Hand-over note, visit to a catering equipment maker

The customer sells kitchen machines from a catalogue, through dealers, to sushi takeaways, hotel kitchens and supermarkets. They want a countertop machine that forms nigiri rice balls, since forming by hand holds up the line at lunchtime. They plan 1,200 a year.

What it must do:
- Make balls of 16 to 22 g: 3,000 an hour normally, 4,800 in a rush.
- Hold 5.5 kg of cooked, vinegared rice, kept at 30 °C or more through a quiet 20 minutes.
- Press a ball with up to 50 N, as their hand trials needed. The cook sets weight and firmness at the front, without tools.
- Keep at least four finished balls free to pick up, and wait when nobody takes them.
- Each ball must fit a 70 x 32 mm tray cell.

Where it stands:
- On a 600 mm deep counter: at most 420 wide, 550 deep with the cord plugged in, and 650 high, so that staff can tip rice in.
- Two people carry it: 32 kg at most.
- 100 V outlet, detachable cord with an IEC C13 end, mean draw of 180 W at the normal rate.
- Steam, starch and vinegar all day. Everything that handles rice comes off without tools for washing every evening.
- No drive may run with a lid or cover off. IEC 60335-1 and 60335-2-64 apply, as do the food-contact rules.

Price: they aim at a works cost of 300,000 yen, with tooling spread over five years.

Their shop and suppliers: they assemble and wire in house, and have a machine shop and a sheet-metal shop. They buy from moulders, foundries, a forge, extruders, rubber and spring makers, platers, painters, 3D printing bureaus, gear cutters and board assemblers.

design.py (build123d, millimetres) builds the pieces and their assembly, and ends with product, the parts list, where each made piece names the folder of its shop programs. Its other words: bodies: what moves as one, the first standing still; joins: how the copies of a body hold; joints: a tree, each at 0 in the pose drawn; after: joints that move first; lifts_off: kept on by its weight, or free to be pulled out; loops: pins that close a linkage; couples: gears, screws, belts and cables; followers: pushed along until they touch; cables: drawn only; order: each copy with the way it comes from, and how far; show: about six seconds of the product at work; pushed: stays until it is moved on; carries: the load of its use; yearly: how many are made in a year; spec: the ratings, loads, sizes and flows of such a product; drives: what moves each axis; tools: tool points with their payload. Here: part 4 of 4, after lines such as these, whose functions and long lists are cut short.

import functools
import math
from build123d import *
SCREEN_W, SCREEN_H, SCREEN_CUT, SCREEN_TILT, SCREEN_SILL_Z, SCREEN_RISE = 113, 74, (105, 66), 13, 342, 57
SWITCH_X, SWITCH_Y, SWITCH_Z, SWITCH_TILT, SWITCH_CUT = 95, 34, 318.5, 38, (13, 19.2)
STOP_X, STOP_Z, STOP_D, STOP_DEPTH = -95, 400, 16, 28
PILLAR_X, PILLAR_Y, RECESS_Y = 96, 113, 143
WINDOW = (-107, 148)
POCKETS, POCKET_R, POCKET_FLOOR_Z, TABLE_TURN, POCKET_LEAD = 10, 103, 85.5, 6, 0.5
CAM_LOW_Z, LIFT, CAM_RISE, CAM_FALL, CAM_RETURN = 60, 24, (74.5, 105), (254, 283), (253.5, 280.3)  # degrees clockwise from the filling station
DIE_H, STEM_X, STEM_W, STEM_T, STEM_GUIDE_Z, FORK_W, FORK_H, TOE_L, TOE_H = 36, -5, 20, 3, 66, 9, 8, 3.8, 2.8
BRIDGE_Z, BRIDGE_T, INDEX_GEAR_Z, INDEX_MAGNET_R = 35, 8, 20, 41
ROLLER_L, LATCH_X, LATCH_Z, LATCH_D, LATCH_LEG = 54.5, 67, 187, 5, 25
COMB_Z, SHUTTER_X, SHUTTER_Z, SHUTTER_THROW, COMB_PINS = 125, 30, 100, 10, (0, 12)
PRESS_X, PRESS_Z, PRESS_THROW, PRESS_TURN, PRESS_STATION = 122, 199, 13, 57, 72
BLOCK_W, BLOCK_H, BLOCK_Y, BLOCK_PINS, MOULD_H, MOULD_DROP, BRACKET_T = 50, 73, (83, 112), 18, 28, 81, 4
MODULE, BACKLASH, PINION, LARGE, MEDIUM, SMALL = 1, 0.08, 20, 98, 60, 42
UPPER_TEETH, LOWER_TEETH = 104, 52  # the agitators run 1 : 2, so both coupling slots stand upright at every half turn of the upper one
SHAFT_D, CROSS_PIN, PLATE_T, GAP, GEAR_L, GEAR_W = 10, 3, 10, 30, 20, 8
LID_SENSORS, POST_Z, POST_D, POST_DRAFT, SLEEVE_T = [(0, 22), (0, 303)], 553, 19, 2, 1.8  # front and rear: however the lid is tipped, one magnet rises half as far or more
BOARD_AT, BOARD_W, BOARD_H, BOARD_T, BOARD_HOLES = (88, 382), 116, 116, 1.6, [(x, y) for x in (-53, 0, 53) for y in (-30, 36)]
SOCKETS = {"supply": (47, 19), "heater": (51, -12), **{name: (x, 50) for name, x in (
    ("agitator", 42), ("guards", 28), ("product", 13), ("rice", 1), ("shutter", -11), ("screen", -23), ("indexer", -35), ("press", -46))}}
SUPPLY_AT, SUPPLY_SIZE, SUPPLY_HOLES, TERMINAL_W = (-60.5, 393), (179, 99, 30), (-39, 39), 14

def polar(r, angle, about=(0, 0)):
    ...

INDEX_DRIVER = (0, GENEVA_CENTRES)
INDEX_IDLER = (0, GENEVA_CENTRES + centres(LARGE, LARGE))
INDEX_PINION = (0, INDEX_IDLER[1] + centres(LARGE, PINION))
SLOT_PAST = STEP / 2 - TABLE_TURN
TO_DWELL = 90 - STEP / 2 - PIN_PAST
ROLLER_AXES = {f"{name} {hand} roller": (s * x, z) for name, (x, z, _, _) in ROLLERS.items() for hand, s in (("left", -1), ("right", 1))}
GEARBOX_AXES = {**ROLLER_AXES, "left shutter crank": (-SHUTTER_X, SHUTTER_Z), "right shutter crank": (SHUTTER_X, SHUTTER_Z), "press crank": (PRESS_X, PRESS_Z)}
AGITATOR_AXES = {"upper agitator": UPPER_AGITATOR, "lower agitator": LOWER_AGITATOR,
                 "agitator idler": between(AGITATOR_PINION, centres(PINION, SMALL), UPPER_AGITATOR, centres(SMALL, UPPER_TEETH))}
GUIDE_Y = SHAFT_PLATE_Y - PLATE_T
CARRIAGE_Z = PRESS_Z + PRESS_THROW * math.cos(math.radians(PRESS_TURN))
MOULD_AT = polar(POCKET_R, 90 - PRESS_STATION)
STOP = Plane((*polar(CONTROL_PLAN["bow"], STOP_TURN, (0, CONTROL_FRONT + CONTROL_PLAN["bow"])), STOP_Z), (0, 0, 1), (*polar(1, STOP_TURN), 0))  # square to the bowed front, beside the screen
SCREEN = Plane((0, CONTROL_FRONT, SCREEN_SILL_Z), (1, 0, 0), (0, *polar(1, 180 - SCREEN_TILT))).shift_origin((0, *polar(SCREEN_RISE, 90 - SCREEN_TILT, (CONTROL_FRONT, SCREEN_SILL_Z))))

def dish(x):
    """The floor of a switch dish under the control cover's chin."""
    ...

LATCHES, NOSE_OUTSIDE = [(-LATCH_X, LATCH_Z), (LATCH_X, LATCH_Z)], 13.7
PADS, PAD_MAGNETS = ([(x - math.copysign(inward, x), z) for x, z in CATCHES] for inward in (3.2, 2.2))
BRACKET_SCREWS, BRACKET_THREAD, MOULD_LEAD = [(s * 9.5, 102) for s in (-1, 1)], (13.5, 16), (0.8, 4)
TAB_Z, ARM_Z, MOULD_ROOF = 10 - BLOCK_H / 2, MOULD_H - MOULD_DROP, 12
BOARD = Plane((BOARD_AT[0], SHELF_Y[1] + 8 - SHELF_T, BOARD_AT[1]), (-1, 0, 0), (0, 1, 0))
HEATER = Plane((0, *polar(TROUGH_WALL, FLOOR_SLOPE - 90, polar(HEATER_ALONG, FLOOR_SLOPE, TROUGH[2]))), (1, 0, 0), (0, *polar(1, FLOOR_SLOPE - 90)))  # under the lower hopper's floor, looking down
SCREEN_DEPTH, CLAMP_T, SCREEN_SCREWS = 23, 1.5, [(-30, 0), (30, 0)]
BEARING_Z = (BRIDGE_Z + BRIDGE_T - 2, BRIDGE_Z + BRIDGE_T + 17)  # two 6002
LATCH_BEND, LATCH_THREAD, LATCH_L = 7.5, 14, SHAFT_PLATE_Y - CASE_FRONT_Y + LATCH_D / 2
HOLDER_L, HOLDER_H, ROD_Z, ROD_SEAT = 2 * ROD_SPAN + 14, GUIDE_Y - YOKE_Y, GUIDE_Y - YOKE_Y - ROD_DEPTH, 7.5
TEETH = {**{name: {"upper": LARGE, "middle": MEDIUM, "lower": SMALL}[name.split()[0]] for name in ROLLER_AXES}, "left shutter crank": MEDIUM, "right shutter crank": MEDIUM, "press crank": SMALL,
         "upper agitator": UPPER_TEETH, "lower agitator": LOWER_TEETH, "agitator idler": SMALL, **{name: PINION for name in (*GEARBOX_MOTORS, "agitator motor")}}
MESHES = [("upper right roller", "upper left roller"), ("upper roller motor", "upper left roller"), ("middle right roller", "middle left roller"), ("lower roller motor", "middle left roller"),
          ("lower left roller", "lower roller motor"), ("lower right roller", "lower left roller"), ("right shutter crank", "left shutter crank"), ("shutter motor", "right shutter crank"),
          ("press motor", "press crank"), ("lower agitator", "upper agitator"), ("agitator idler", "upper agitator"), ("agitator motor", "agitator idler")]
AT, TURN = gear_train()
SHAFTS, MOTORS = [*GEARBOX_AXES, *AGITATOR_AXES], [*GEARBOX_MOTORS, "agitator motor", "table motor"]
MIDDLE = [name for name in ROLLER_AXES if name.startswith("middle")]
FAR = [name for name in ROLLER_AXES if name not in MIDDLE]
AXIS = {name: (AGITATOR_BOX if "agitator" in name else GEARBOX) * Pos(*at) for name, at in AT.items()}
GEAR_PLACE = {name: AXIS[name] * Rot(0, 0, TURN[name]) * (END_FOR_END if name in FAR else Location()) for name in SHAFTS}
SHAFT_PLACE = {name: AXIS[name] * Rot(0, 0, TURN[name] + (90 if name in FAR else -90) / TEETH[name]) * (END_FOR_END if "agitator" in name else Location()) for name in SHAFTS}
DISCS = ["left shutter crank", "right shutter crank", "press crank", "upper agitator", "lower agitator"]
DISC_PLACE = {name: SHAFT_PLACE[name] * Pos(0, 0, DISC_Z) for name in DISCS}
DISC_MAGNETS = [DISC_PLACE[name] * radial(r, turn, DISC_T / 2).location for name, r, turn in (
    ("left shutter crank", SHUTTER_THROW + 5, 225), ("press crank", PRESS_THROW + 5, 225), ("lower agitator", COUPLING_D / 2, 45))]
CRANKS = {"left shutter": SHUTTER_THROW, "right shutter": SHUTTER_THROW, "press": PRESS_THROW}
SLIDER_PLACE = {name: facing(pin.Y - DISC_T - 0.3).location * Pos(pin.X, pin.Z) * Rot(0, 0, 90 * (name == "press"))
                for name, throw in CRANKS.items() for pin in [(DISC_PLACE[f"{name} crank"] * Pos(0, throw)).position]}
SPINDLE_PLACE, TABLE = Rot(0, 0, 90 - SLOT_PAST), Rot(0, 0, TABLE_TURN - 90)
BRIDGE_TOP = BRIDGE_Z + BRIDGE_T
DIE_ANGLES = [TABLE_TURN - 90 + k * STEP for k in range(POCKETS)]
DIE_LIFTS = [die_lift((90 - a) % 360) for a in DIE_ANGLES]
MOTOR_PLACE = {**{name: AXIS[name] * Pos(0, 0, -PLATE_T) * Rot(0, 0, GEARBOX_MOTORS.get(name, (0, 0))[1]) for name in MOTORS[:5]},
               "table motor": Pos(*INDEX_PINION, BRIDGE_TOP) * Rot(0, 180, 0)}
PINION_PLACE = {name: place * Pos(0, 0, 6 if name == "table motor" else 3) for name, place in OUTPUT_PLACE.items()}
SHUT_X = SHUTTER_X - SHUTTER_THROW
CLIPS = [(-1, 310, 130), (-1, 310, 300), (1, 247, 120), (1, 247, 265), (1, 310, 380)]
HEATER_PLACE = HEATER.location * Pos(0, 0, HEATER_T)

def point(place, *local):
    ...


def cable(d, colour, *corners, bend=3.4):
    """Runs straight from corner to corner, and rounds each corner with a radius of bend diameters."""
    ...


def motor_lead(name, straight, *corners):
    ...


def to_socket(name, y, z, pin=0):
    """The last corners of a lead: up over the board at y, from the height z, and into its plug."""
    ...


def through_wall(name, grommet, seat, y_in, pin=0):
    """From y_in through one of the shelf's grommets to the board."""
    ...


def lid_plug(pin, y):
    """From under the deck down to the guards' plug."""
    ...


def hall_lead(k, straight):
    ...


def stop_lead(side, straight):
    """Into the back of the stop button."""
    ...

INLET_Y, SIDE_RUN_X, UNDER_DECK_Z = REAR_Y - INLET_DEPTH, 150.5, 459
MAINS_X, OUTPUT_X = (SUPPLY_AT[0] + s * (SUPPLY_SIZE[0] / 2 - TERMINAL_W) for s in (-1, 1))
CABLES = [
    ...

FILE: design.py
    *(cable(2.8, colour, (OUTPUT_X + 3, 304, z), (OUTPUT_X + 3, 321, z), (x, 321, z), (x, y, z)) for colour, off in (("red", -2.85), ("black", 2.85)) for x, y, z in [point(BOARD.location, SOCKETS["supply"][0], SOCKETS["supply"][1] + off, BOARD_T + 4)]),
    motor_lead("agitator motor", 18, (-11, 255, 390), (-11, 255, 326), (-11, 306, 326), (-11, 306, 297), 297),
    motor_lead("upper roller motor", 24, 289),
    motor_lead("lower roller motor", 95, 280),
    motor_lead("press motor", 20, 290),
    motor_lead("table motor", 18, (0, 309, 250), (100, 309, 250), 270),
    motor_lead("shutter motor", 16, (22, 303, 146), 146),
    *(cable(2.5, "white", point(HEATER_PLACE, x, 0, 6), point(HEATER_PLACE, x, 0, 17), *through_wall("heater", 1, seat, 250, pin)) for x, seat, pin in ((-4, 1, 2.5), (4, 2, -2.5))),
    cable(2.5, "black", *hall_lead(2, 10), (88, 160, 312), (88, 214, 312), (10, 214, 316), *through_wall("agitator", 1, 4, 230)),
    cable(2.5, "black", (PAD_MAGNETS[0][0] + 4, 119, PAD_MAGNETS[0][1]), (-124, 119, 140), (-124, 160, 140), (-124, 160, 318), (-124, 200, 318), *through_wall("guards", 0, 1, 250)),
    # the series runs on from the left cover switch to the stop button, and from there to the right cover switch
    cable(2.5, "black", (PAD_MAGNETS[0][0], 119, PAD_MAGNETS[0][1] + 4), (PAD_MAGNETS[0][0], 119, 166), (-127, 119, 166), (-127, 152, 166), (-127, 152, 345), (-127, 50, 345), (-127, 50, STOP_Z - 4), *stop_lead(-4, 20)),
    cable(2.5, "black", (PAD_MAGNETS[3][0] - 4, 119, PAD_MAGNETS[3][1]), (124, 119, 274), (124, 152, 274), (-117, 152, 274), (-117, 152, 335), (-117, 62, 335), (-117, 62, STOP_Z + 4), *stop_lead(4, 32)),
    cable(2.5, "black", (*LID_SENSORS[0], POST_Z - 14), (*LID_SENSORS[0], UNDER_DECK_Z), (-125, LID_SENSORS[0][1], UNDER_DECK_Z), (-125, 321, UNDER_DECK_Z), *lid_plug(-4, 321)),
    cable(2.5, "black", (*LID_SENSORS[1], POST_Z - 14), (*LID_SENSORS[1], UNDER_DECK_Z), (20, LID_SENSORS[1][1], UNDER_DECK_Z), (40, 316, UNDER_DECK_Z), *lid_plug(4, 316)),
    cable(3, "black", (WINDOW[0], PILLAR_Y + 21, WINDOW[1]), (WINDOW[0], 160, WINDOW[1]), (WINDOW[0], 160, 322), (WINDOW[0], 205, 322), *through_wall("product", 0, 2, 246)),
    cable(3, "black", (-100, 120, 314.5), (-100, 120, 332), (-100, 205, 332), *through_wall("rice", 0, 0, 244)),
    cable(2.5, "black", *hall_lead(0, 34), (-88, 164, 200), (-88, 164, 314), (-88, 205, 314), *through_wall("shutter", 0, 3, 240)),
    cable(3.5, "grey", point(SCREEN.location, -SCREEN_CUT[0] / 2, -24, -14), point(SCREEN.location, -85, -24, -14), (-112, 70, 372), (-112, 215, 345), *through_wall("screen", 0, 4, 255)),
    cable(2.5, "black", *hall_lead(3, 10), (72, 130, 31), (57, 160, 31), (57, 320, 31), (57, 320, 255), *to_socket("indexer", 320, 290)),
    cable(2.5, "black", *hall_lead(1, 10), (84, 166, 135), (120, 166, 118), (120, 305, 118), *to_socket("press", 319, 150))]

# ---- The product
UP, DOWN, FRONT, BACK, LEFT, RIGHT = [0, 0, 1], [0, 0, -1], [0, -1, 0], [0, 1, 0], [-1, 0, 0], [1, 0, 0]
TAN, PALE, WHITE, BLUE, HOPPER = "#b3a46c plastic", "#c4c4b0 plastic", "#f3f1f0 plastic", "#b9c8cf plastic", "#c2be9f plastic"


def some(piece, *numbers):
    return [f"{piece}-{n}" for n in numbers]


def every(piece, count, first=1):
    return some(piece, *range(first, first + count))


def made(material, finish, *names, **more):
    return {name: {"folder": name.lower().replace(" ", "_"), "material": material, "finish": finish, **more} for name in names}


def bought(what, *names, **more):
    return {name: {"bought": what, **more} for name in names}


def thread(d, pitch, start, end, male=False):
    return {"male": male, "d": d, "pitch": pitch, "from": list(start), "to": list(end)}


def gearmotor(speed, ratio):
    what = f"brushless gear motor 24 V 25 W {ratio}:1, 60 mm, with Hall feedback and built-in driver"
    return {**bought(what, f"{speed} gearmotor", finish="dark grey paint", material="aluminium", grams=800), **bought(what, f"{speed} output shaft", finish="steel", material="steel", grams=28)}


def put(copies, way=None, travel=60, **more):
    step = {"put": [copies] if isinstance(copies, str) else copies, **more}
    return {**step, "from": list(way), "travel": travel} if way else step


def group(name, *steps):
    return {"group": name, "steps": list(steps)}


def way_of(place, local=(0, 0, 1)):
    return list((place * Pos(*local)).position - place.position)


NUMBER = {name: k + 1 for k, name in enumerate(SHAFTS)}
GEAR = {name: f"{kind} gear-{k + 1}" for kind, teeth in (("Large", LARGE), ("Medium", MEDIUM), ("Small", SMALL), ("Upper agitator", UPPER_TEETH), ("Lower agitator", LOWER_TEETH))
        for k, name in enumerate(n for n in SHAFTS if TEETH[n] == teeth)}
GEAR |= dict(zip(MOTORS, every("Long pinion", 2) + every("Short pinion", 4)))
SHAFT = dict(zip(SHAFTS, every("Roller shaft", 6) + every("Crank shaft", 5) + ["Idler shaft-1"]))
DISC = dict(zip(DISCS, every("Shutter disc", 2) + ["Press disc-1"] + every("Coupling", 2)))
UNIT = {name: (f"{speed} gearmotor-{k}", f"{speed} output shaft-{k}") for name, (speed, k) in zip(MOTORS, (("Slow", 1), ("Middle", 1), ("Fast", 1), ("Middle", 2), ("Slow", 2), ("Fast", 2)))}
ROLLER = dict(zip(ROLLER_AXES, every("Upper roller", 2) + every("Middle roller", 2) + every("Lower roller", 2)))
ON_DISC = {"left shutter crank": ["Crank pin-1", "Home magnet-1"], "right shutter crank": ["Crank pin-2"], "press crank": ["Crank pin-3", "Home magnet-2"], "upper agitator": [], "lower agitator": ["Home magnet-3"]}
DRIVEN = {**{name: [copy] for name, copy in ROLLER.items()}, **{name: [DISC[name], f"Disc pin-{k + 1}", *ON_DISC[name]] for k, name in enumerate(DISCS)}, "agitator idler": []}
PADDLES = {"upper paddles": "upper agitator", "lower paddles": "lower agitator"}
DIES = [f"die {k + 1}" for k in range(POCKETS)]


def bearing_step(name, side):
    return put([f"{ring} ring-{2 * NUMBER[name] - side}" for ring in ("Outer", "Inner")], way_of(AXIS[name], (0, 0, 1 - 2 * side)), 170)


def shaft_group(name):
    """The bearings are pressed on by their inner rings, up to the gear and its sleeve. A middle roller's front bearing can't pass the large gears: it waits in the plate, on a tube under its inner ring."""
    k, nose = NUMBER[name], way_of(GEAR_PLACE[name])
    bearings = [bearing_step(name, side) for side in (0, 1) if side or name not in MIDDLE]
    return group(name, put(SHAFT[name]), put(GEAR[name], [-v for v in nose], 170), put(f"Gear pin-{k}", way_of(SHAFT_PLACE[name], (1, 0, 0))), put(f"Gear sleeve-{k}", nose, 170), *bearings)


def motor_group(name):
    return group(name, put(list(UNIT[name])), put(GEAR[name], way_of(PINION_PLACE[name])), put(f"Pinion screw-{MOTORS.index(name) + 1}", way_of(PINION_PLACE[name], (1, 0, 0)), 20))


def motor_steps(name):
    way = way_of(MOTOR_PLACE[name], (0, 0, -1))
    return [put(f"@{name}", way, 80), put(every("Motor bolt", 4, 4 * MOTORS.index(name) + 1), way, 110)]


def disc_group(name):
    ways = {f"Home magnet-{k + 1}": way_of(place, (0, 0, -1)) for k, place in enumerate(DISC_MAGNETS)}
    return group(f"{name} disc", put(DISC[name]), *(put(copy, ways.get(copy, FRONT), 30) for copy in ON_DISC[name]))


def disc_steps(name, side=1):
    return [put(f"@{name} disc", way_of(DISC_PLACE[name]), 30), put(f"Disc pin-{DISCS.index(name) + 1}", way_of(DISC_PLACE[name], (side, 0, 0)), 30)]


def panel_group(hand, s):
    nut = lambda first, count: every("Panel nut", count, first + 13 * (s > 0))
    return group(f"{hand} panel", put(f"{hand.title()} panel-1"), put(nut(1, 2), BACK, 10), put(nut(3, 3), FRONT, 10), put(nut(6, 2), UP, 10), put(nut(8, 2), DOWN, 10), put(nut(10, 4), [-s, 0, 0], 30),
                 put(f"Port cap-{1 + (s > 0)}", [s, 0, 0], 20), put(every("Port screw", 2, 1 + 2 * (s > 0)), [s, 0, 0], 20),
                 put([f"Cable clip-{k + 1}" for k, clip in enumerate(CLIPS) if clip[0] == s], [-s, 0, 0], 30))


def at_work(k):
    """One 20 g piece in 1.2 s. While the table dwells the combs open, the rollers feed 20 mm, the combs shut, and the press makes its stroke; then the table steps on."""
    turns = lambda shutter, press, indexer: {"left shutter crank": 360 * k + shutter, "press crank": 360 * k + press - PRESS_TURN, "indexer": 360 * k + IN_DWELL + indexer}
    feed = {"upper agitator": -50 * (k + 1), "upper left roller": -38 * (k + 1), "middle left roller": -83 * (k + 1)}
    return [{"move": move, "seconds": seconds, "steady": True} for move, seconds in ((turns(135, 100, 45), 0.2), ({**turns(225, 260, 110), **feed}, 0.3), (turns(360, 360, 155), 0.2), (turns(360, 360, 360), 0.5))]


IN_DWELL = round(TO_DWELL) + 30
SLIDER_AT = {name: list(place.position) for name, place in SLIDER_PLACE.items()}
REAR_DIES = [k + 1 for k, a in enumerate(DIE_ANGLES) if 0 < a < 180]
UNDER_SHAFTS = min(REAR_DIES, key=lambda k: abs(DIE_ANGLES[k - 1] - 90))

product = {
    "name": "Nigiri rice ball former",
    "yearly": 1200,
    "pieces": {
        **made("ABS", TAN, "Apron", "Control cover"), **made("ABS", PALE, "Mechanism cover", "Deck"), **made("ABS", "#c9bf94 plastic", "Bulkhead"), **made("ABS", WHITE, "Port cap"),
        **made("PP", HOPPER, "Hopper shell", "Hopper liner", "Lid top", "Lid bottom"),
        **made("PP", BLUE, "Rear roller plate", "Front roller plate", "Lower hopper"),
        **made("PP", WHITE, "Turntable", "Centre grip", "Lift cam", "Upper roller", "Middle roller", "Lower roller"),
        **made("acetal (POM)", WHITE, "Lower die", "Upper mould", "Agitator", "Left keeper", "Right keeper", "Comb guide", "Shutter yoke", "Press carriage"),
        **made("acetal (POM)", WHITE, "Press block", threads=[thread(4, 0.7, (*at, TAB_Z), (*at, TAB_Z + BRACKET_THREAD[0])) for at in BRACKET_SCREWS]),
        **made("acetal (POM)", BLUE, "Left comb", "Right comb"),
        **made("steel DC01", "#c4c4b4 paint", "Left panel", "Right panel", "Rear panel"), **made("galvanised steel DX51D", "zinc steel", "Screen clamp"),
        **made("stainless steel 304", "stainless steel", "Lid rack", "Press bracket", "Agitator core", "Comb pin"),
        **made("stainless steel 304", "stainless steel", "Latch", threads=[thread(LATCH_D, 0.8, (0, 0, -LATCH_L), (0, 0, LATCH_THREAD - LATCH_L), male=True)]),
        **made("stainless steel 303", "stainless steel", "Roller shaft", "Crank shaft", "Idler shaft", "Spindle", "Coupling", "Press pin", "Shutter disc", "Press disc", "Gear stud", "Shutter rod", "Press rod"),
        **made("aluminium 5052-H32", "aluminium", "Base plate", "Shelf", "Heater plate"), **made("phosphor bronze", "bronze", "Slide block"), **made("foam", "#b5482e rubber", "Heater gasket"),
        **made("aluminium 6061-T6", "aluminium", "Shaft plate", threads=[thread(8, 1.25, (*at, 0), (*at, PLATE_T)) for at in LATCHES]),
        **made("aluminium 6061-T6", "aluminium", "Motor plate", "Agitator motor plate", "Agitator end plate", "Bridge", "Spindle housing", "Table hub", "Rod holder", "Plate spacer", "Gear sleeve", "Bearing spacer", "Inner spacer"),
        **made("steel C45", "blackened steel", "Large gear", "Medium gear", "Small gear", "Upper agitator gear", "Lower agitator gear", "Short pinion", "Long pinion", "Index gear"),
        **made("wear steel 450 HB", "blackened steel", "Geneva wheel", "Locking crescent"),
        **made("FR4", "green plastic", "Controller board"),
        **gearmotor("Slow", 20), **gearmotor("Middle", 15), **gearmotor("Fast", 7.5),
        **bought("BEARING 6000", "Outer ring", "Inner ring"), **bought("BEARING 6002", "Spindle outer ring", "Spindle inner ring"),
        **bought("ISO7045 M4x8", "Foot screw", "Sill screw", "Port screw", "Rack screw", "Rear screw", "Screen screw", "Deck screw", finish="stainless steel"),
        **bought("ISO7045 M4x10", "Mould screw", finish="stainless steel"), **bought("ISO7089 M4", "Mould washer", finish="stainless steel"),
        **bought("ISO7045 M4x16", "Bulkhead screw", "Bracket screw", finish="stainless steel"), **bought("ISO7045 M4x12", "Tab screw", finish="stainless steel"), **bought("ISO7045 M5x12", "Base screw", "Shelf screw"), **bought("ISO7045 M3x6", "Board screw"),
        **bought("ISO7045 M3x5", "Supply screw"), **bought("ISO7045 M3x12", "Hall screw"), **bought("TAPPING 2.9x9.5", "Sensor screw"), **bought("ISO4762 M5x12", "Apron screw", finish="stainless steel"), **bought("ISO4762 M4x16", "Housing screw"),
        **bought("ISO4762 M5x50", "Spacer bolt"), **bought("ISO4762 M4x45", "Motor bolt"), **bought("ISO4762 M4x35", "Holder screw"), **bought("ISO7380 M4x12", "Wheel screw", "Crescent screw"),
        **bought("ISO10642 M5x16", "Bridge screw"), **bought("ISO10642 M5x12", "Stud screw"), **bought("ISO4026 M4x5", "Pinion screw"), **bought("ISO4032 M4", "Tab nut", "Earth nut"),
        **bought("CLINCH M4", "Base nut", "Panel nut"), **bought("STANDOFF M3x8", "Board standoff"), **bought("STUD M4x12", "Earth stud"),
        **bought("INSERT M4x6", "Mould insert"), **bought("INSERT M8x8", "Grip insert"), **bought("ISO2338 6x14", "Crank pin"), **bought("ISO2338 6x8", "Hub dowel"),
        **bought("ISO2338 4x12", "Wheel dowel", "Crescent dowel"), **bought("ISO2338 6x24", "Bulkhead dowel"), **bought("hardened dowel pin ISO 8734 8 x 14", "Geneva pin", material="steel", finish="steel", grams=5.5),
        **bought("MAGNET 4x2", "Home magnet"), **bought("MAGNET 8x3", "Catch magnet", "Cover magnet", "Lid magnet"),
        **bought("spring pin ISO 8752 3 x 20", "Gear pin", "Disc pin", "Carriage pin", material="spring steel", finish="steel", grams=0.7), **bought("spring pin ISO 8752 3 x 24", "Hub pin", material="stainless steel", finish="stainless steel", grams=0.9),
        **bought("hexagon spacer M5 x 25, tapped through", "Bridge post", material="steel", finish="zinc steel", grams=7, threads=[thread(5, 0.8, (0, 0, 0), (0, 0, 25))]),
        **bought("hexagon spacer M5 x 35, tapped through", "Apron post", material="steel", finish="zinc steel", grams=10, threads=[thread(5, 0.8, (0, 0, 0), (0, 0, 35))]),
        **bought("key-locking thread insert M5 in M8 x 8", "Latch insert", material="stainless steel", finish="stainless steel", grams=2, threads=[thread(LATCH_D, 0.8, (0, 0, 0), (0, 0, 8)), thread(8, 1.25, (0, 0, 0), (0, 0, 8), male=True)]),
        **bought("self-adhesive cable clip for 4.5 mm", "Cable clip", material="PA6", finish="white plastic", grams=0.5),
        **bought("knurled thumb screw M4 x 20", "Knob screw", material="stainless steel", finish="stainless steel", grams=9, threads=[thread(4, 0.7, (0, 0, -1), (0, 0, -20), male=True)]),
        **bought("flanged PTFE-lined bronze bush ISO 3547 10 x 12 x 9, flange 18", "Index bush", material="bronze", finish="bronze", grams=4),
        **bought("rotary shaft lip seal 10 x 18 x 5 NBR", "Lip seal", material="rubber NBR", finish="black rubber", grams=2),
        **bought("rubber foot 26 x 8 with steel washer", "Foot", material="rubber", finish="black rubber", grams=6), **bought("cable grommet 22 x 18", "Grommet", material="rubber", finish="black rubber", grams=2),
        **bought("touch screen terminal 3.7 inch 24 V 2 W, RS-232", "Touch screen", material="ABS", finish="black plastic", grams=180, threads=[thread(4, 0.7, (*at, -SCREEN_DEPTH), (*at, 9 - SCREEN_DEPTH)) for at in SCREEN_SCREWS]),
        **bought("touch screen terminal 3.7 inch 24 V 2 W, RS-232", "Screen glass", material="glass", finish="#dfe6e6 plastic", grams=20),
        **bought("two-pole snap-in rocker switch 250 V 6 A, 13 x 19", "Rocker switch", material="PA6", finish="black plastic", grams=6),
        **bought("emergency stop button for a 16 mm hole, latching, turned to release, one opening contact, red head and yellow collar", "Stop button", material="PA6", finish="#c0201c plastic", grams=18, threads=[thread(STOP_D, 1, (0, 0, -1), (0, 0, -12), male=True)]),
        **bought("hexagon nut M16 x 1 of the emergency stop button", "Stop nut", material="aluminium", finish="aluminium", grams=1, threads=[thread(STOP_D, 1, (0, 0, 0), (0, 0, 3))]),
        **bought("enclosed power supply 100 V AC to 24 V 13.4 A 320 W, twice that for 5 s", "Power supply", material="aluminium", finish="aluminium", grams=650, threads=[thread(3, 0.5, (x, 0, 0), (x, 0, 6)) for x in SUPPLY_HOLES]),
        **bought("snap-in mains inlet IEC 60320 C14 250 V with line filter and fuse 5 x 20 T 5 A", "Mains inlet", material="PA6", finish="black plastic", grams=55),
        **bought("angled IEC 60320 C13 plug of the mains cord, 125 V 7 A", "Cord connector", material="PVC", finish="#77726a plastic", grams=25),
        **bought("ring terminal M4", "Earth lug", material="copper", finish="tin", grams=1), **bought("toothed lock washer DIN 6798 A 4.3", "Earth washer", material="spring steel", finish="zinc steel", grams=0.2),
        **bought("silicone heating mat 24 V 40 W with thermistor, 70 C thermostat and thermal fuse", "Heater mat", material="silicone", finish="#b5482e rubber", grams=20),
        **bought("Hall switch 5 V in a screw-on case", "Hall switch", material="PBT", finish="black plastic", grams=3), **bought("reed switch 24 V 0.5 A in an 8 mm case", "Cover switch", "Lid switch", material="ABS", finish="black plastic", grams=2),
        **bought("photoelectric sensor 24 V, diffuse, NPN open collector, IP67, on a tilting bracket", "Product sensor", material="PBT", finish="black plastic", grams=20), **bought("capacitive level sensor 24 V, 15 mm range, NPN open collector, IP67, with foot", "Rice sensor", material="PBT", finish="black plastic", grams=20)},
    "bodies": {
        "frame": ["Base plate-1"],
        **{name: [SHAFT[name], GEAR[name], f"Gear pin-{k}", f"Gear sleeve-{k}", *some("Inner ring", 2 * k - 1, 2 * k), *DRIVEN[name]] for name, k in NUMBER.items()},
        **{name: [UNIT[name][1], GEAR[name], f"Pinion screw-{k + 1}"] for k, name in enumerate(MOTORS)},
        **{name: [f"Agitator-{k + 1}", f"Agitator core-{k + 1}"] for k, name in enumerate(PADDLES)},
        "indexer": ["Index gear-1", "Index bush-1", "Geneva pin-1", "Locking crescent-1", *every("Crescent screw", 2), *every("Crescent dowel", 2), "Home magnet-4"],
        "index idler": ["Index gear-2", "Index bush-2"],
        "turntable": ["Turntable-1", "Centre grip-1", "Grip insert-1", "Spindle-1", "Table hub-1", "Hub pin-1", *every("Hub dowel", 2), "Geneva wheel-1", *every("Wheel screw", 3), "Wheel dowel-1", *every("Spindle inner ring", 2), "Inner spacer-1"],
        **{f"{name} slider": [f"Slide block-{k + 1}"] for k, name in enumerate(CRANKS)},
        **{name: [f"Lower die-{k + 1}"] for k, name in enumerate(DIES)},
        "left shutter": ["Shutter yoke-1", "Left comb-1", *every("Comb pin", 2)], "right shutter": ["Shutter yoke-2", "Right comb-1", *every("Comb pin", 2, 3)],
        "press": ["Press carriage-1", *every("Press pin", 2), *every("Carriage pin", 2), "Press block-1", "Press bracket-1", *every("Bracket screw", 2), "Knob screw-1", "Upper mould-1",
                  *every("Mould insert", 2), *every("Mould washer", 2), *every("Mould screw", 2)]},
    "joins": [
        *([copy, "Base plate-1", "press"] for copy in (*every("Base nut", 6), "Earth stud-1")), *([copy, "Left panel-1", "press"] for copy in every("Panel nut", 13)), *([copy, "Right panel-1", "press"] for copy in every("Panel nut", 13, 14)),
        *([copy, "Shelf-1", "press"] for copy in every("Board standoff", 6)), *([copy, "Shelf-1", "snap"] for copy in every("Grommet", 2)),
        *([f"Inner ring-{2 * k - side}", SHAFT[name], "press"] for name, k in NUMBER.items() for side in (0, 1)),
        *([f"Gear pin-{k}", copy, "press"] for name, k in NUMBER.items() for copy in (GEAR[name], SHAFT[name])),
        *([f"Disc pin-{k + 1}", copy, "press"] for k, name in enumerate(DISCS) for copy in (DISC[name], SHAFT[name])),
        *([copy, DISC[name], "glue" if "magnet" in copy else "press"] for name, copies in ON_DISC.items() for copy in copies),
        *([f"Spindle outer ring-{k}", "Spindle housing-1", "press"] for k in (1, 2)), *([f"Spindle inner ring-{k}", "Spindle-1", "press"] for k in (1, 2)),
        ["Hub pin-1", "Table hub-1", "press"], ["Hub pin-1", "Spindle-1", "press"], *([copy, "Table hub-1", "press"] for copy in every("Hub dowel", 2)),
        *([f"Index bush-{k}", f"Index gear-{k}", "press"] for k in (1, 2)), *([copy, "Index gear-1", "press"] for copy in ("Geneva pin-1", *every("Crescent dowel", 2))), ["Home magnet-4", "Index gear-1", "glue"],
        *([f"{pin} pin-{k}", "Press carriage-1", "press"] for pin in ("Press", "Carriage") for k in (1, 2)), *([f"Carriage pin-{k}", f"Press pin-{k}", "press"] for k in (1, 2)),
        *([copy, "Upper mould-1", "press"] for copy in every("Mould insert", 2)), ["Grip insert-1", "Centre grip-1", "press"],  # knurled inserts, set in with heat
        ["Wheel dowel-1", "Spindle-1", "press"], *([copy, "Shaft plate-1", "press"] for copy in every("Bulkhead dowel", 2)),
        *([copy, "Deck-1", "glue"] for copy in (*every("Lid switch", 2), "Heater gasket-1")), ["Heater plate-1", "Heater gasket-1", "glue"],
        *([f"Cable clip-{k + 1}", "Right panel-1" if s > 0 else "Left panel-1", "glue"] for k, (s, _, _) in enumerate(CLIPS)),
        *([f"Agitator-{k}", f"Agitator core-{k}", "overmould"] for k in (1, 2)), *([f"{hand} comb-1", f"Comb pin-{k}", "overmould"] for hand, pins in (("Left", (1, 2)), ("Right", (3, 4))) for k in pins),
        *([copy, "Bulkhead-1", "press"] for copy in every("Lip seal", 6)), *([copy, "Bulkhead-1", "glue"] for copy in (*every("Catch magnet", 2), *every("Cover switch", 2))),
        *([copy, "Mechanism cover-1", "glue"] for copy in every("Cover magnet", 4)), *([f"Cover magnet-{k + 1}", f"Catch magnet-{k}", "magnet"] for k in (1, 2)),
        ["Rocker switch-1", "Control cover-1", "snap"], ["Earth stud-2", "Rear panel-1", "press"], ["Mains inlet-1", "Rear panel-1", "snap"], ["Heater mat-1", "Heater plate-1", "glue"],
        ["Cord connector-1", "Mains inlet-1", "press"],  # plugged in by hand and held by its contacts; a pull on the cord unplugs it
        ["Hopper liner-1", "Hopper shell-1", "weld"], ["Lid top-1", "Lid bottom-1", "weld"],  # hot-plate welds
        ["Lid bottom-1", "Hopper liner-1", "rests"], ["Hopper shell-1", "Deck-1", "rests"], ["Lower hopper-1", "Deck-1", "rests"], ["Lift cam-1", "Apron-1", "rests"],
        ["Comb guide-1", "Lower hopper-1", "rests"], *([f"{hand} keeper-1", "Lower hopper-1", "snap"] for hand in ("Left", "Right"))],
    "joints": [
        *({"name": name, "type": "hinge", "on": "frame", "moves": name, "at": point(AXIS[name], 0, 0, GAP / 2 if name in SHAFTS else -PLATE_T), "axis": way_of(AXIS[name]),
           **({"after": {"indexer": IN_DWELL}} if name == "press crank" else {})} for name in (*SHAFTS, *MOTORS[:5])),
        *({"name": name, "type": "hinge", "on": "frame", "moves": name, "at": [0, *AT[shaft]], "axis": RIGHT} for name, shaft in PADDLES.items()),
        *({"name": name, "type": "hinge", "on": "frame", "moves": name, "at": [*at, z], "axis": UP} for name, at, z in (
            ("indexer", INDEX_DRIVER, INDEX_GEAR_Z + 9), ("index idler", INDEX_IDLER, INDEX_GEAR_Z + 9), ("table motor", INDEX_PINION, BRIDGE_TOP), ("turntable", (0, 0), BEARING_Z[1]))),
        *({"name": name, "type": "slide", "on": "turntable", "moves": name, "at": [*polar(POCKET_R + STEM_X, a), POCKET_FLOOR_Z], "axis": UP, "range": [-up, LIFT - up], "lifts_off": True}
          for name, a, up in zip(DIES, DIE_ANGLES, DIE_LIFTS)),
        *({"name": name, "type": "slide", "on": "frame", "moves": name, "at": [s * SHUT_X, GUIDE_Y - ROD_Z, SHUTTER_Z], "axis": [s, 0, 0], "range": [0, 2 * SHUTTER_THROW]} for name, s in (("left shutter", -1), ("right shutter", 1))),
        {"name": "press", "type": "slide", "on": "frame", "moves": "press", "at": [PRESS_X, GUIDE_Y - ROD_Z, CARRIAGE_Z], "axis": UP, "range": [PRESS_Z - PRESS_THROW - CARRIAGE_Z, PRESS_Z + PRESS_THROW - CARRIAGE_Z]},
        *({"name": f"{name} slider", "type": "slide", "on": name, "moves": f"{name} slider", "at": SLIDER_AT[name], "axis": way, "range": [-CRANKS[name] - off, CRANKS[name] - off]}
          for name, way, off in (("left shutter", UP, 0), ("right shutter", UP, 0), ("press", RIGHT, SLIDER_AT["press"][0] - PRESS_X)))],
    "loops": [{"between": [f"{name} slider", f"{name} crank"], "at": point(DISC_PLACE[f"{name} crank"], 0, throw, 11), "axis": FRONT} for name, throw in CRANKS.items()],
    "couples": [
        *({"follows": follower, "drive": driver, "ratio": -TEETH[driver] / TEETH[follower], "between": [GEAR[follower], GEAR[driver]]} for follower, driver in MESHES),
        *({"follows": name, "drive": shaft, "ratio": 1, "between": [f"Agitator core-{k + 1}", DISC[shaft]]} for k, (name, shaft) in enumerate(PADDLES.items())),  # no teeth: the core's square end lies in the coupling's slot
        {"follows": "index idler", "drive": "indexer", "ratio": -1, "between": ["Index gear-2", "Index gear-1"]},
        {"follows": "table motor", "drive": "index idler", "ratio": -LARGE / PINION, "between": [GEAR["table motor"], "Index gear-2"]}],
    "followers": [{"joint": "turntable", "between": ["Geneva wheel-1", "Geneva pin-1"], "pushed": True},
                  *({"joint": name, "between": [f"Lower die-{k + 1}", "Lift cam-1"], "toward": -1} for k, name in enumerate(DIES))],
    # Each motor gives 0.08 N m at 3000 rpm, and twice that briefly; the gearing passes 80 percent.
    "drives": [{"joint": joint, "by": list(UNIT[name]), "rated": round(0.064 * ratio, 1), "peak": round(0.128 * ratio, 1), "speed": round(18000 / ratio), "brake": False} for joint, name, ratio in (
        ("upper agitator", "agitator motor", 20 * UPPER_TEETH / PINION), ("upper left roller", "upper roller motor", 20 * LARGE / PINION), ("middle left roller", "lower roller motor", 15 * MEDIUM / PINION),
        ("left shutter crank", "shutter motor", 7.5 * MEDIUM / PINION), ("press crank", "press motor", 15 * SMALL / PINION), ("indexer", "table motor", 7.5 * LARGE / PINION))],
    "tools": [{"on": "Upper mould-1", "at": [*MOULD_AT, CARRIAGE_Z - MOULD_DROP], "payload_kg": 0.022}],
    # Mains, 100 V 1.8 A: cord, inlet with filter and a fuse in the live pole, twin lead to the two-pole rocker switch, twin lead to the supply. Earth goes to the supply, to a stud on the base and one on the rear panel; the side panels' bare sills are screwed to the base.
    # +24 V 13.4 A (26.8 A for 5 s) from the supply to the board's 23 A plug (J1). For 0.3 s of each cycle all six motors run: 6 x 1.5 + 1.7 (heater) + 0.25 = 11 A.
    # As the three feed motors start it is 15.5 A, and all six at their peak would take 20 A. Over a whole cycle the mean is 6.3 A, 170 W from the mains.
    # +24 V behind the 0.5 A fuse F8: screen, product and rice sensors, the 5 V converter, and the relay's 17 mA coil through both lid switches, both cover switches and the stop button, in series.
    # The processor reads the voltage behind the relay. Once that has gone, no motor gets a run signal until Start is touched on the screen.
    # +24 V behind the 16 A relay K1: the six gear motors (1.5 A each, 3 A briefly; slow 3 A fuses F1 to F6) and the heater (1.7 A, fuse F7, switched by Q2).
    # +5 V 0.5 A from the converter: processor, RS-232 driver, the four Hall switches and the heater's thermistor.
    # Each gear motor has its driver built in; its lead (J2 to J7) brings the supply, run, direction and speed, and returns the Hall pulses. There are no brakes.
    # The press motor alone reverses: it turns back up to 5 mm short of the bottom, for a ball of 20 to 27 cm3. The drivers limit each motor to its rated torque.
    # The agitators park within half a turn of the upper one; without power its paddles are turned by hand, a quarter turn at most, and the lower hopper lifts out.
    # Heater and thermistor, agitator parking switch, lid and cover switches, product and rice sensors, shutter home, screen, indexer home and press home: J8 to J16. Only plugs with the same pinning are alike.
    "cables": CABLES,
    "carries": [{"on": ["Hopper liner-1"], "newtons": 54}],
    # Screws in pinions, Geneva wheel, crescent, gear studs, motors, spacers and rod holders go in with thread locker; teeth, slide blocks and Geneva slots get food-grade grease.
    # The spindle is pressed in against a tube on the upper bearing's inner ring. The deck's leads are plugged in from behind; the rear panel then slides up under the deck's rim.
    # For washing, the dies are picked out first; the bare table is then lifted 19 and slid forward over the cam, under the roller shafts.
    "order": [
        *(shaft_group(name) for name in SHAFTS), *(motor_group(name) for name in MOTORS), *(disc_group(name) for name in DISCS),
        group("housing", put("Spindle housing-1"), put(["Spindle outer ring-2", "Spindle inner ring-2"], DOWN), put("Bearing spacer-1", DOWN), put("Inner spacer-1", DOWN), put(["Spindle outer ring-1", "Spindle inner ring-1"], DOWN)),
        group("spindle", put("Spindle-1"), put("Wheel dowel-1", DOWN), put("Geneva wheel-1", DOWN), put(every("Wheel screw", 3), DOWN)),
        group("driver", put("Index gear-1"), put("Index bush-1", DOWN), put("Geneva pin-1", DOWN), put("Home magnet-4", UP), put("Gear stud-1", DOWN),
              put(every("Crescent dowel", 2), DOWN), put("Locking crescent-1", DOWN), put(every("Crescent screw", 2), DOWN)),
        group("idler", put("Index gear-2"), put("Index bush-2", DOWN), put("Gear stud-2", DOWN)),
        group("indexer", put("Bridge-1"), put("@housing", UP), put(every("Housing screw", 3), DOWN), put("Hall switch-4", DOWN), put("Hall screw-4", DOWN), put("@driver", DOWN), put("@idler", DOWN), put(every("Stud screw", 2), UP),
              put("@spindle", DOWN, 100), *motor_steps("table motor"), put(every("Bridge post", 5), DOWN), put(every("Bridge screw", 5), UP)),
        group("shutter guide", put("Rod holder-1"), put(every("Shutter rod", 2), RIGHT), put("Shutter yoke-1", RIGHT, 130), put("Shutter yoke-2", RIGHT, 130), put("Rod holder-2", RIGHT)),
        group("carriage", put("Press carriage-1"), put(every("Press pin", 2), FRONT), put("Carriage pin-1", DOWN, 25), put("Carriage pin-2", UP, 25)),
        group("press guide", put("Rod holder-3"), put(every("Press rod", 2), UP), put("@carriage", UP, 130), put("Rod holder-4", UP)),
        group("gearbox", put("Shaft plate-1"), put(every("Latch insert", 2), FRONT, 15), put(every("Bulkhead dowel", 2), FRONT, 30), *({**bearing_step(name, 0), "from": BACK} for name in MIDDLE),
              *(put(f"@{name}", BACK, 170) for name in (*FAR, *(n for n in GEARBOX_AXES if n not in FAR))),
              put(every("Plate spacer", 4), BACK), put("Motor plate-1", BACK), put(every("Spacer bolt", 4), BACK), *(step for name in MOTORS[:4] for step in motor_steps(name)),
              *(step for name in DISCS[:3] for step in disc_steps(name)), put(every("Hall switch", 2), FRONT, 130), put(every("Hall screw", 2), FRONT, 130),
              put(every("Slide block", 3), FRONT, 130), put("@shutter guide", FRONT, 130), put("@press guide", FRONT, 130), put(every("Holder screw", 8), FRONT, 130)),
        group("agitator drive", put("Agitator motor plate-1"), *(put(f"@{name}", RIGHT) for name in AGITATOR_AXES), put(every("Plate spacer", 3, 5), RIGHT), put("Agitator end plate-1", RIGHT),
              put(every("Spacer bolt", 3, 5), LEFT), *(step for name in DISCS[3:] for step in disc_steps(name, -1)), put("Hall switch-3", LEFT), put("Hall screw-3", LEFT), *motor_steps("agitator motor")),
        group("heater", put("Heater plate-1"), put("Heater mat-1", list(HEATER.z_dir), 20), put("Heater gasket-1", list(HEATER.z_dir), 20)),
        group("shelf", put("Shelf-1"), put(every("Board standoff", 6), FRONT), put(every("Grommet", 2), BACK), put("Power supply-1", BACK), put(every("Supply screw", 2), FRONT),
              put("Controller board-1", BACK), put(every("Board screw", 6), BACK), put("@agitator drive", UP, 150), put(every("Shelf screw", 4, 5), DOWN)),
        panel_group("left", -1), panel_group("right", 1),
        group("control", put("Control cover-1"), put(["Touch screen-1", "Screen glass-1"], list(SCREEN.z_dir)), put("Screen clamp-1", list(-SCREEN.z_dir)), put(every("Screen screw", 2), list(-SCREEN.z_dir)),
              put("Rocker switch-1", list(dish(SWITCH_X).z_dir)), put("Stop button-1", list(STOP.z_dir)), put("Stop nut-1", list(-STOP.z_dir))),
        group("front", put("Bulkhead-1"), put(every("Lip seal", 6), BACK), put([*every("Catch magnet", 2), *every("Cover switch", 2)], FRONT), put("Product sensor-1", BACK), put(every("Sensor screw", 2), BACK),
              put("@control", UP), put("Rice sensor-1", UP, 200), put(every("Tab screw", 2), UP, 200), put(every("Tab nut", 2), DOWN, 15)),
        group("rear panel", put("Rear panel-1"), put(["Mains inlet-1", "Earth stud-2"], BACK), *(put(f"Earth {part}-2", FRONT) for part in ("lug", "washer", "nut"))),
        group("grip", put("Centre grip-1"), put("Grip insert-1", DOWN)),
        group("left comb", put(every("Comb pin", 2)), put("Left comb-1", FRONT, 70)), group("right comb", put(every("Comb pin", 2, 3)), put("Right comb-1", FRONT, 70)),  # moulded round their pins, not slid on
        group("mould", put("Upper mould-1"), put(every("Mould insert", 2), UP)),
        group("press head", put("Press bracket-1"), put("@mould", DOWN), put(every("Mould washer", 2), UP), put(every("Mould screw", 2), UP), put("Press block-1", UP), put(every("Bracket screw", 2), DOWN)),
        group("cover", put("Mechanism cover-1"), put(every("Cover magnet", 4), BACK)),
        *(group(f"agitator {k}", put(f"Agitator core-{k}"), put(f"Agitator-{k}", LEFT, 180)) for k in (1, 2)),  # moulded round the core, not slid on
        group("hopper", put("Hopper shell-1"), put("Hopper liner-1", UP, 130)), group("lid", put("Lid bottom-1"), put(every("Lid magnet", 2), UP), put("Lid top-1", UP)),
        group("deck", put("Deck-1"), put(every("Lid switch", 2), DOWN, 100), put("@heater", path=[list(HEATER.z_dir * -20), [0, 0, 160]])),
        put("Base plate-1"), put(every("Base nut", 6), UP), put("Earth stud-1", DOWN), put(every("Foot", 6), DOWN), put(every("Foot screw", 6), DOWN),
        *(put(f"Earth {part}-1", UP) for part in ("lug", "washer", "nut")),
        put("@indexer", UP), put(every("Apron post", 4), UP, 140), put(every("Base screw", 9), DOWN), put("Apron-1", UP, 140), put(every("Apron screw", 4), UP, 100),
        put("Table hub-1", UP), put("Hub pin-1", way_of(SPINDLE_PLACE, (-1, 0, 0))), put(every("Hub dowel", 2), UP),
        put("@gearbox", UP, 150), put(every("Base screw", 4, 10), DOWN), put("@shelf", UP), put(every("Shelf screw", 4), UP, 160),
        put("@left panel", LEFT), put("@right panel", RIGHT), put(every("Sill screw", 4), DOWN),
        put("@front", path=[[0, -82, 0], [0, 0, 10], [0, -28, 0], [0, 0, 410]]), put(every("Bulkhead screw", 4), FRONT, 300),
        put("@deck", UP, 175), put(every("Deck screw", 4), UP), put("@rear panel", path=[[0, 0, -4], [0, 60, 0]]), put(every("Rear screw", 6), BACK),
        put("Lid rack-1", LEFT), put(some("Rack screw", 1, 2), LEFT), put(some("Rack screw", 3, 4), RIGHT),
        put("Lift cam-1", path=[[0, 0, 55], [0, -300, 0]]), put("Turntable-1", path=[[0, 0, 19.5], [*polar(-70, 90 - SLOT_PAST), 0], [0, 0, 20], [0, -240, 0]]), put("@grip", UP, 40),
        put(f"Lower die-{UNDER_SHAFTS}", path=[[0, 0, 37], [9, 0, 0], [0, 0, 33], [0, -260, 0]]), put([f"Lower die-{k}" for k in REAR_DIES if k != UNDER_SHAFTS], path=[[0, 0, 70], [0, -260, 0]]),
        put(["@left comb", "@right comb"], FRONT, 330), put("Rear roller plate-1", FRONT, 300), put(list(ROLLER.values()), FRONT, 300), put("Front roller plate-1", FRONT, 300), put(every("Latch", 2), FRONT, 350),
        put("@press head", FRONT, 280), put("Knob screw-1", path=[[0, 0, 21], [0, -120, 0]]),
        put("@cover", FRONT, 280), put([f"Lower die-{k}" for k in range(1, POCKETS + 1) if k not in REAR_DIES], UP, 60),
        put("Lower hopper-1", UP, 200), put("Comb guide-1", UP, 170), put("@agitator 2", UP, 190), put("@agitator 1", UP, 140), put(["Left keeper-1", "Right keeper-1"], UP, 150), put("@hopper", UP, 115), put("@lid", UP), put("Cord connector-1", BACK)],
    "show": [{"move": {"indexer": IN_DWELL}, "seconds": 0.2}, *(move for k in range(5) for move in at_work(k))],
    "spec": {"size": [477, 350, 584], "grams": 25000, "volts": 100, "watts": 180, "hot": {"Heater mat-1": 70},
             "loads": [{"on": "Upper mould-1", "newtons": 50, "way": UP, "at": [*MOULD_AT, CARRIAGE_Z - MOULD_DROP + 12]}]},
}
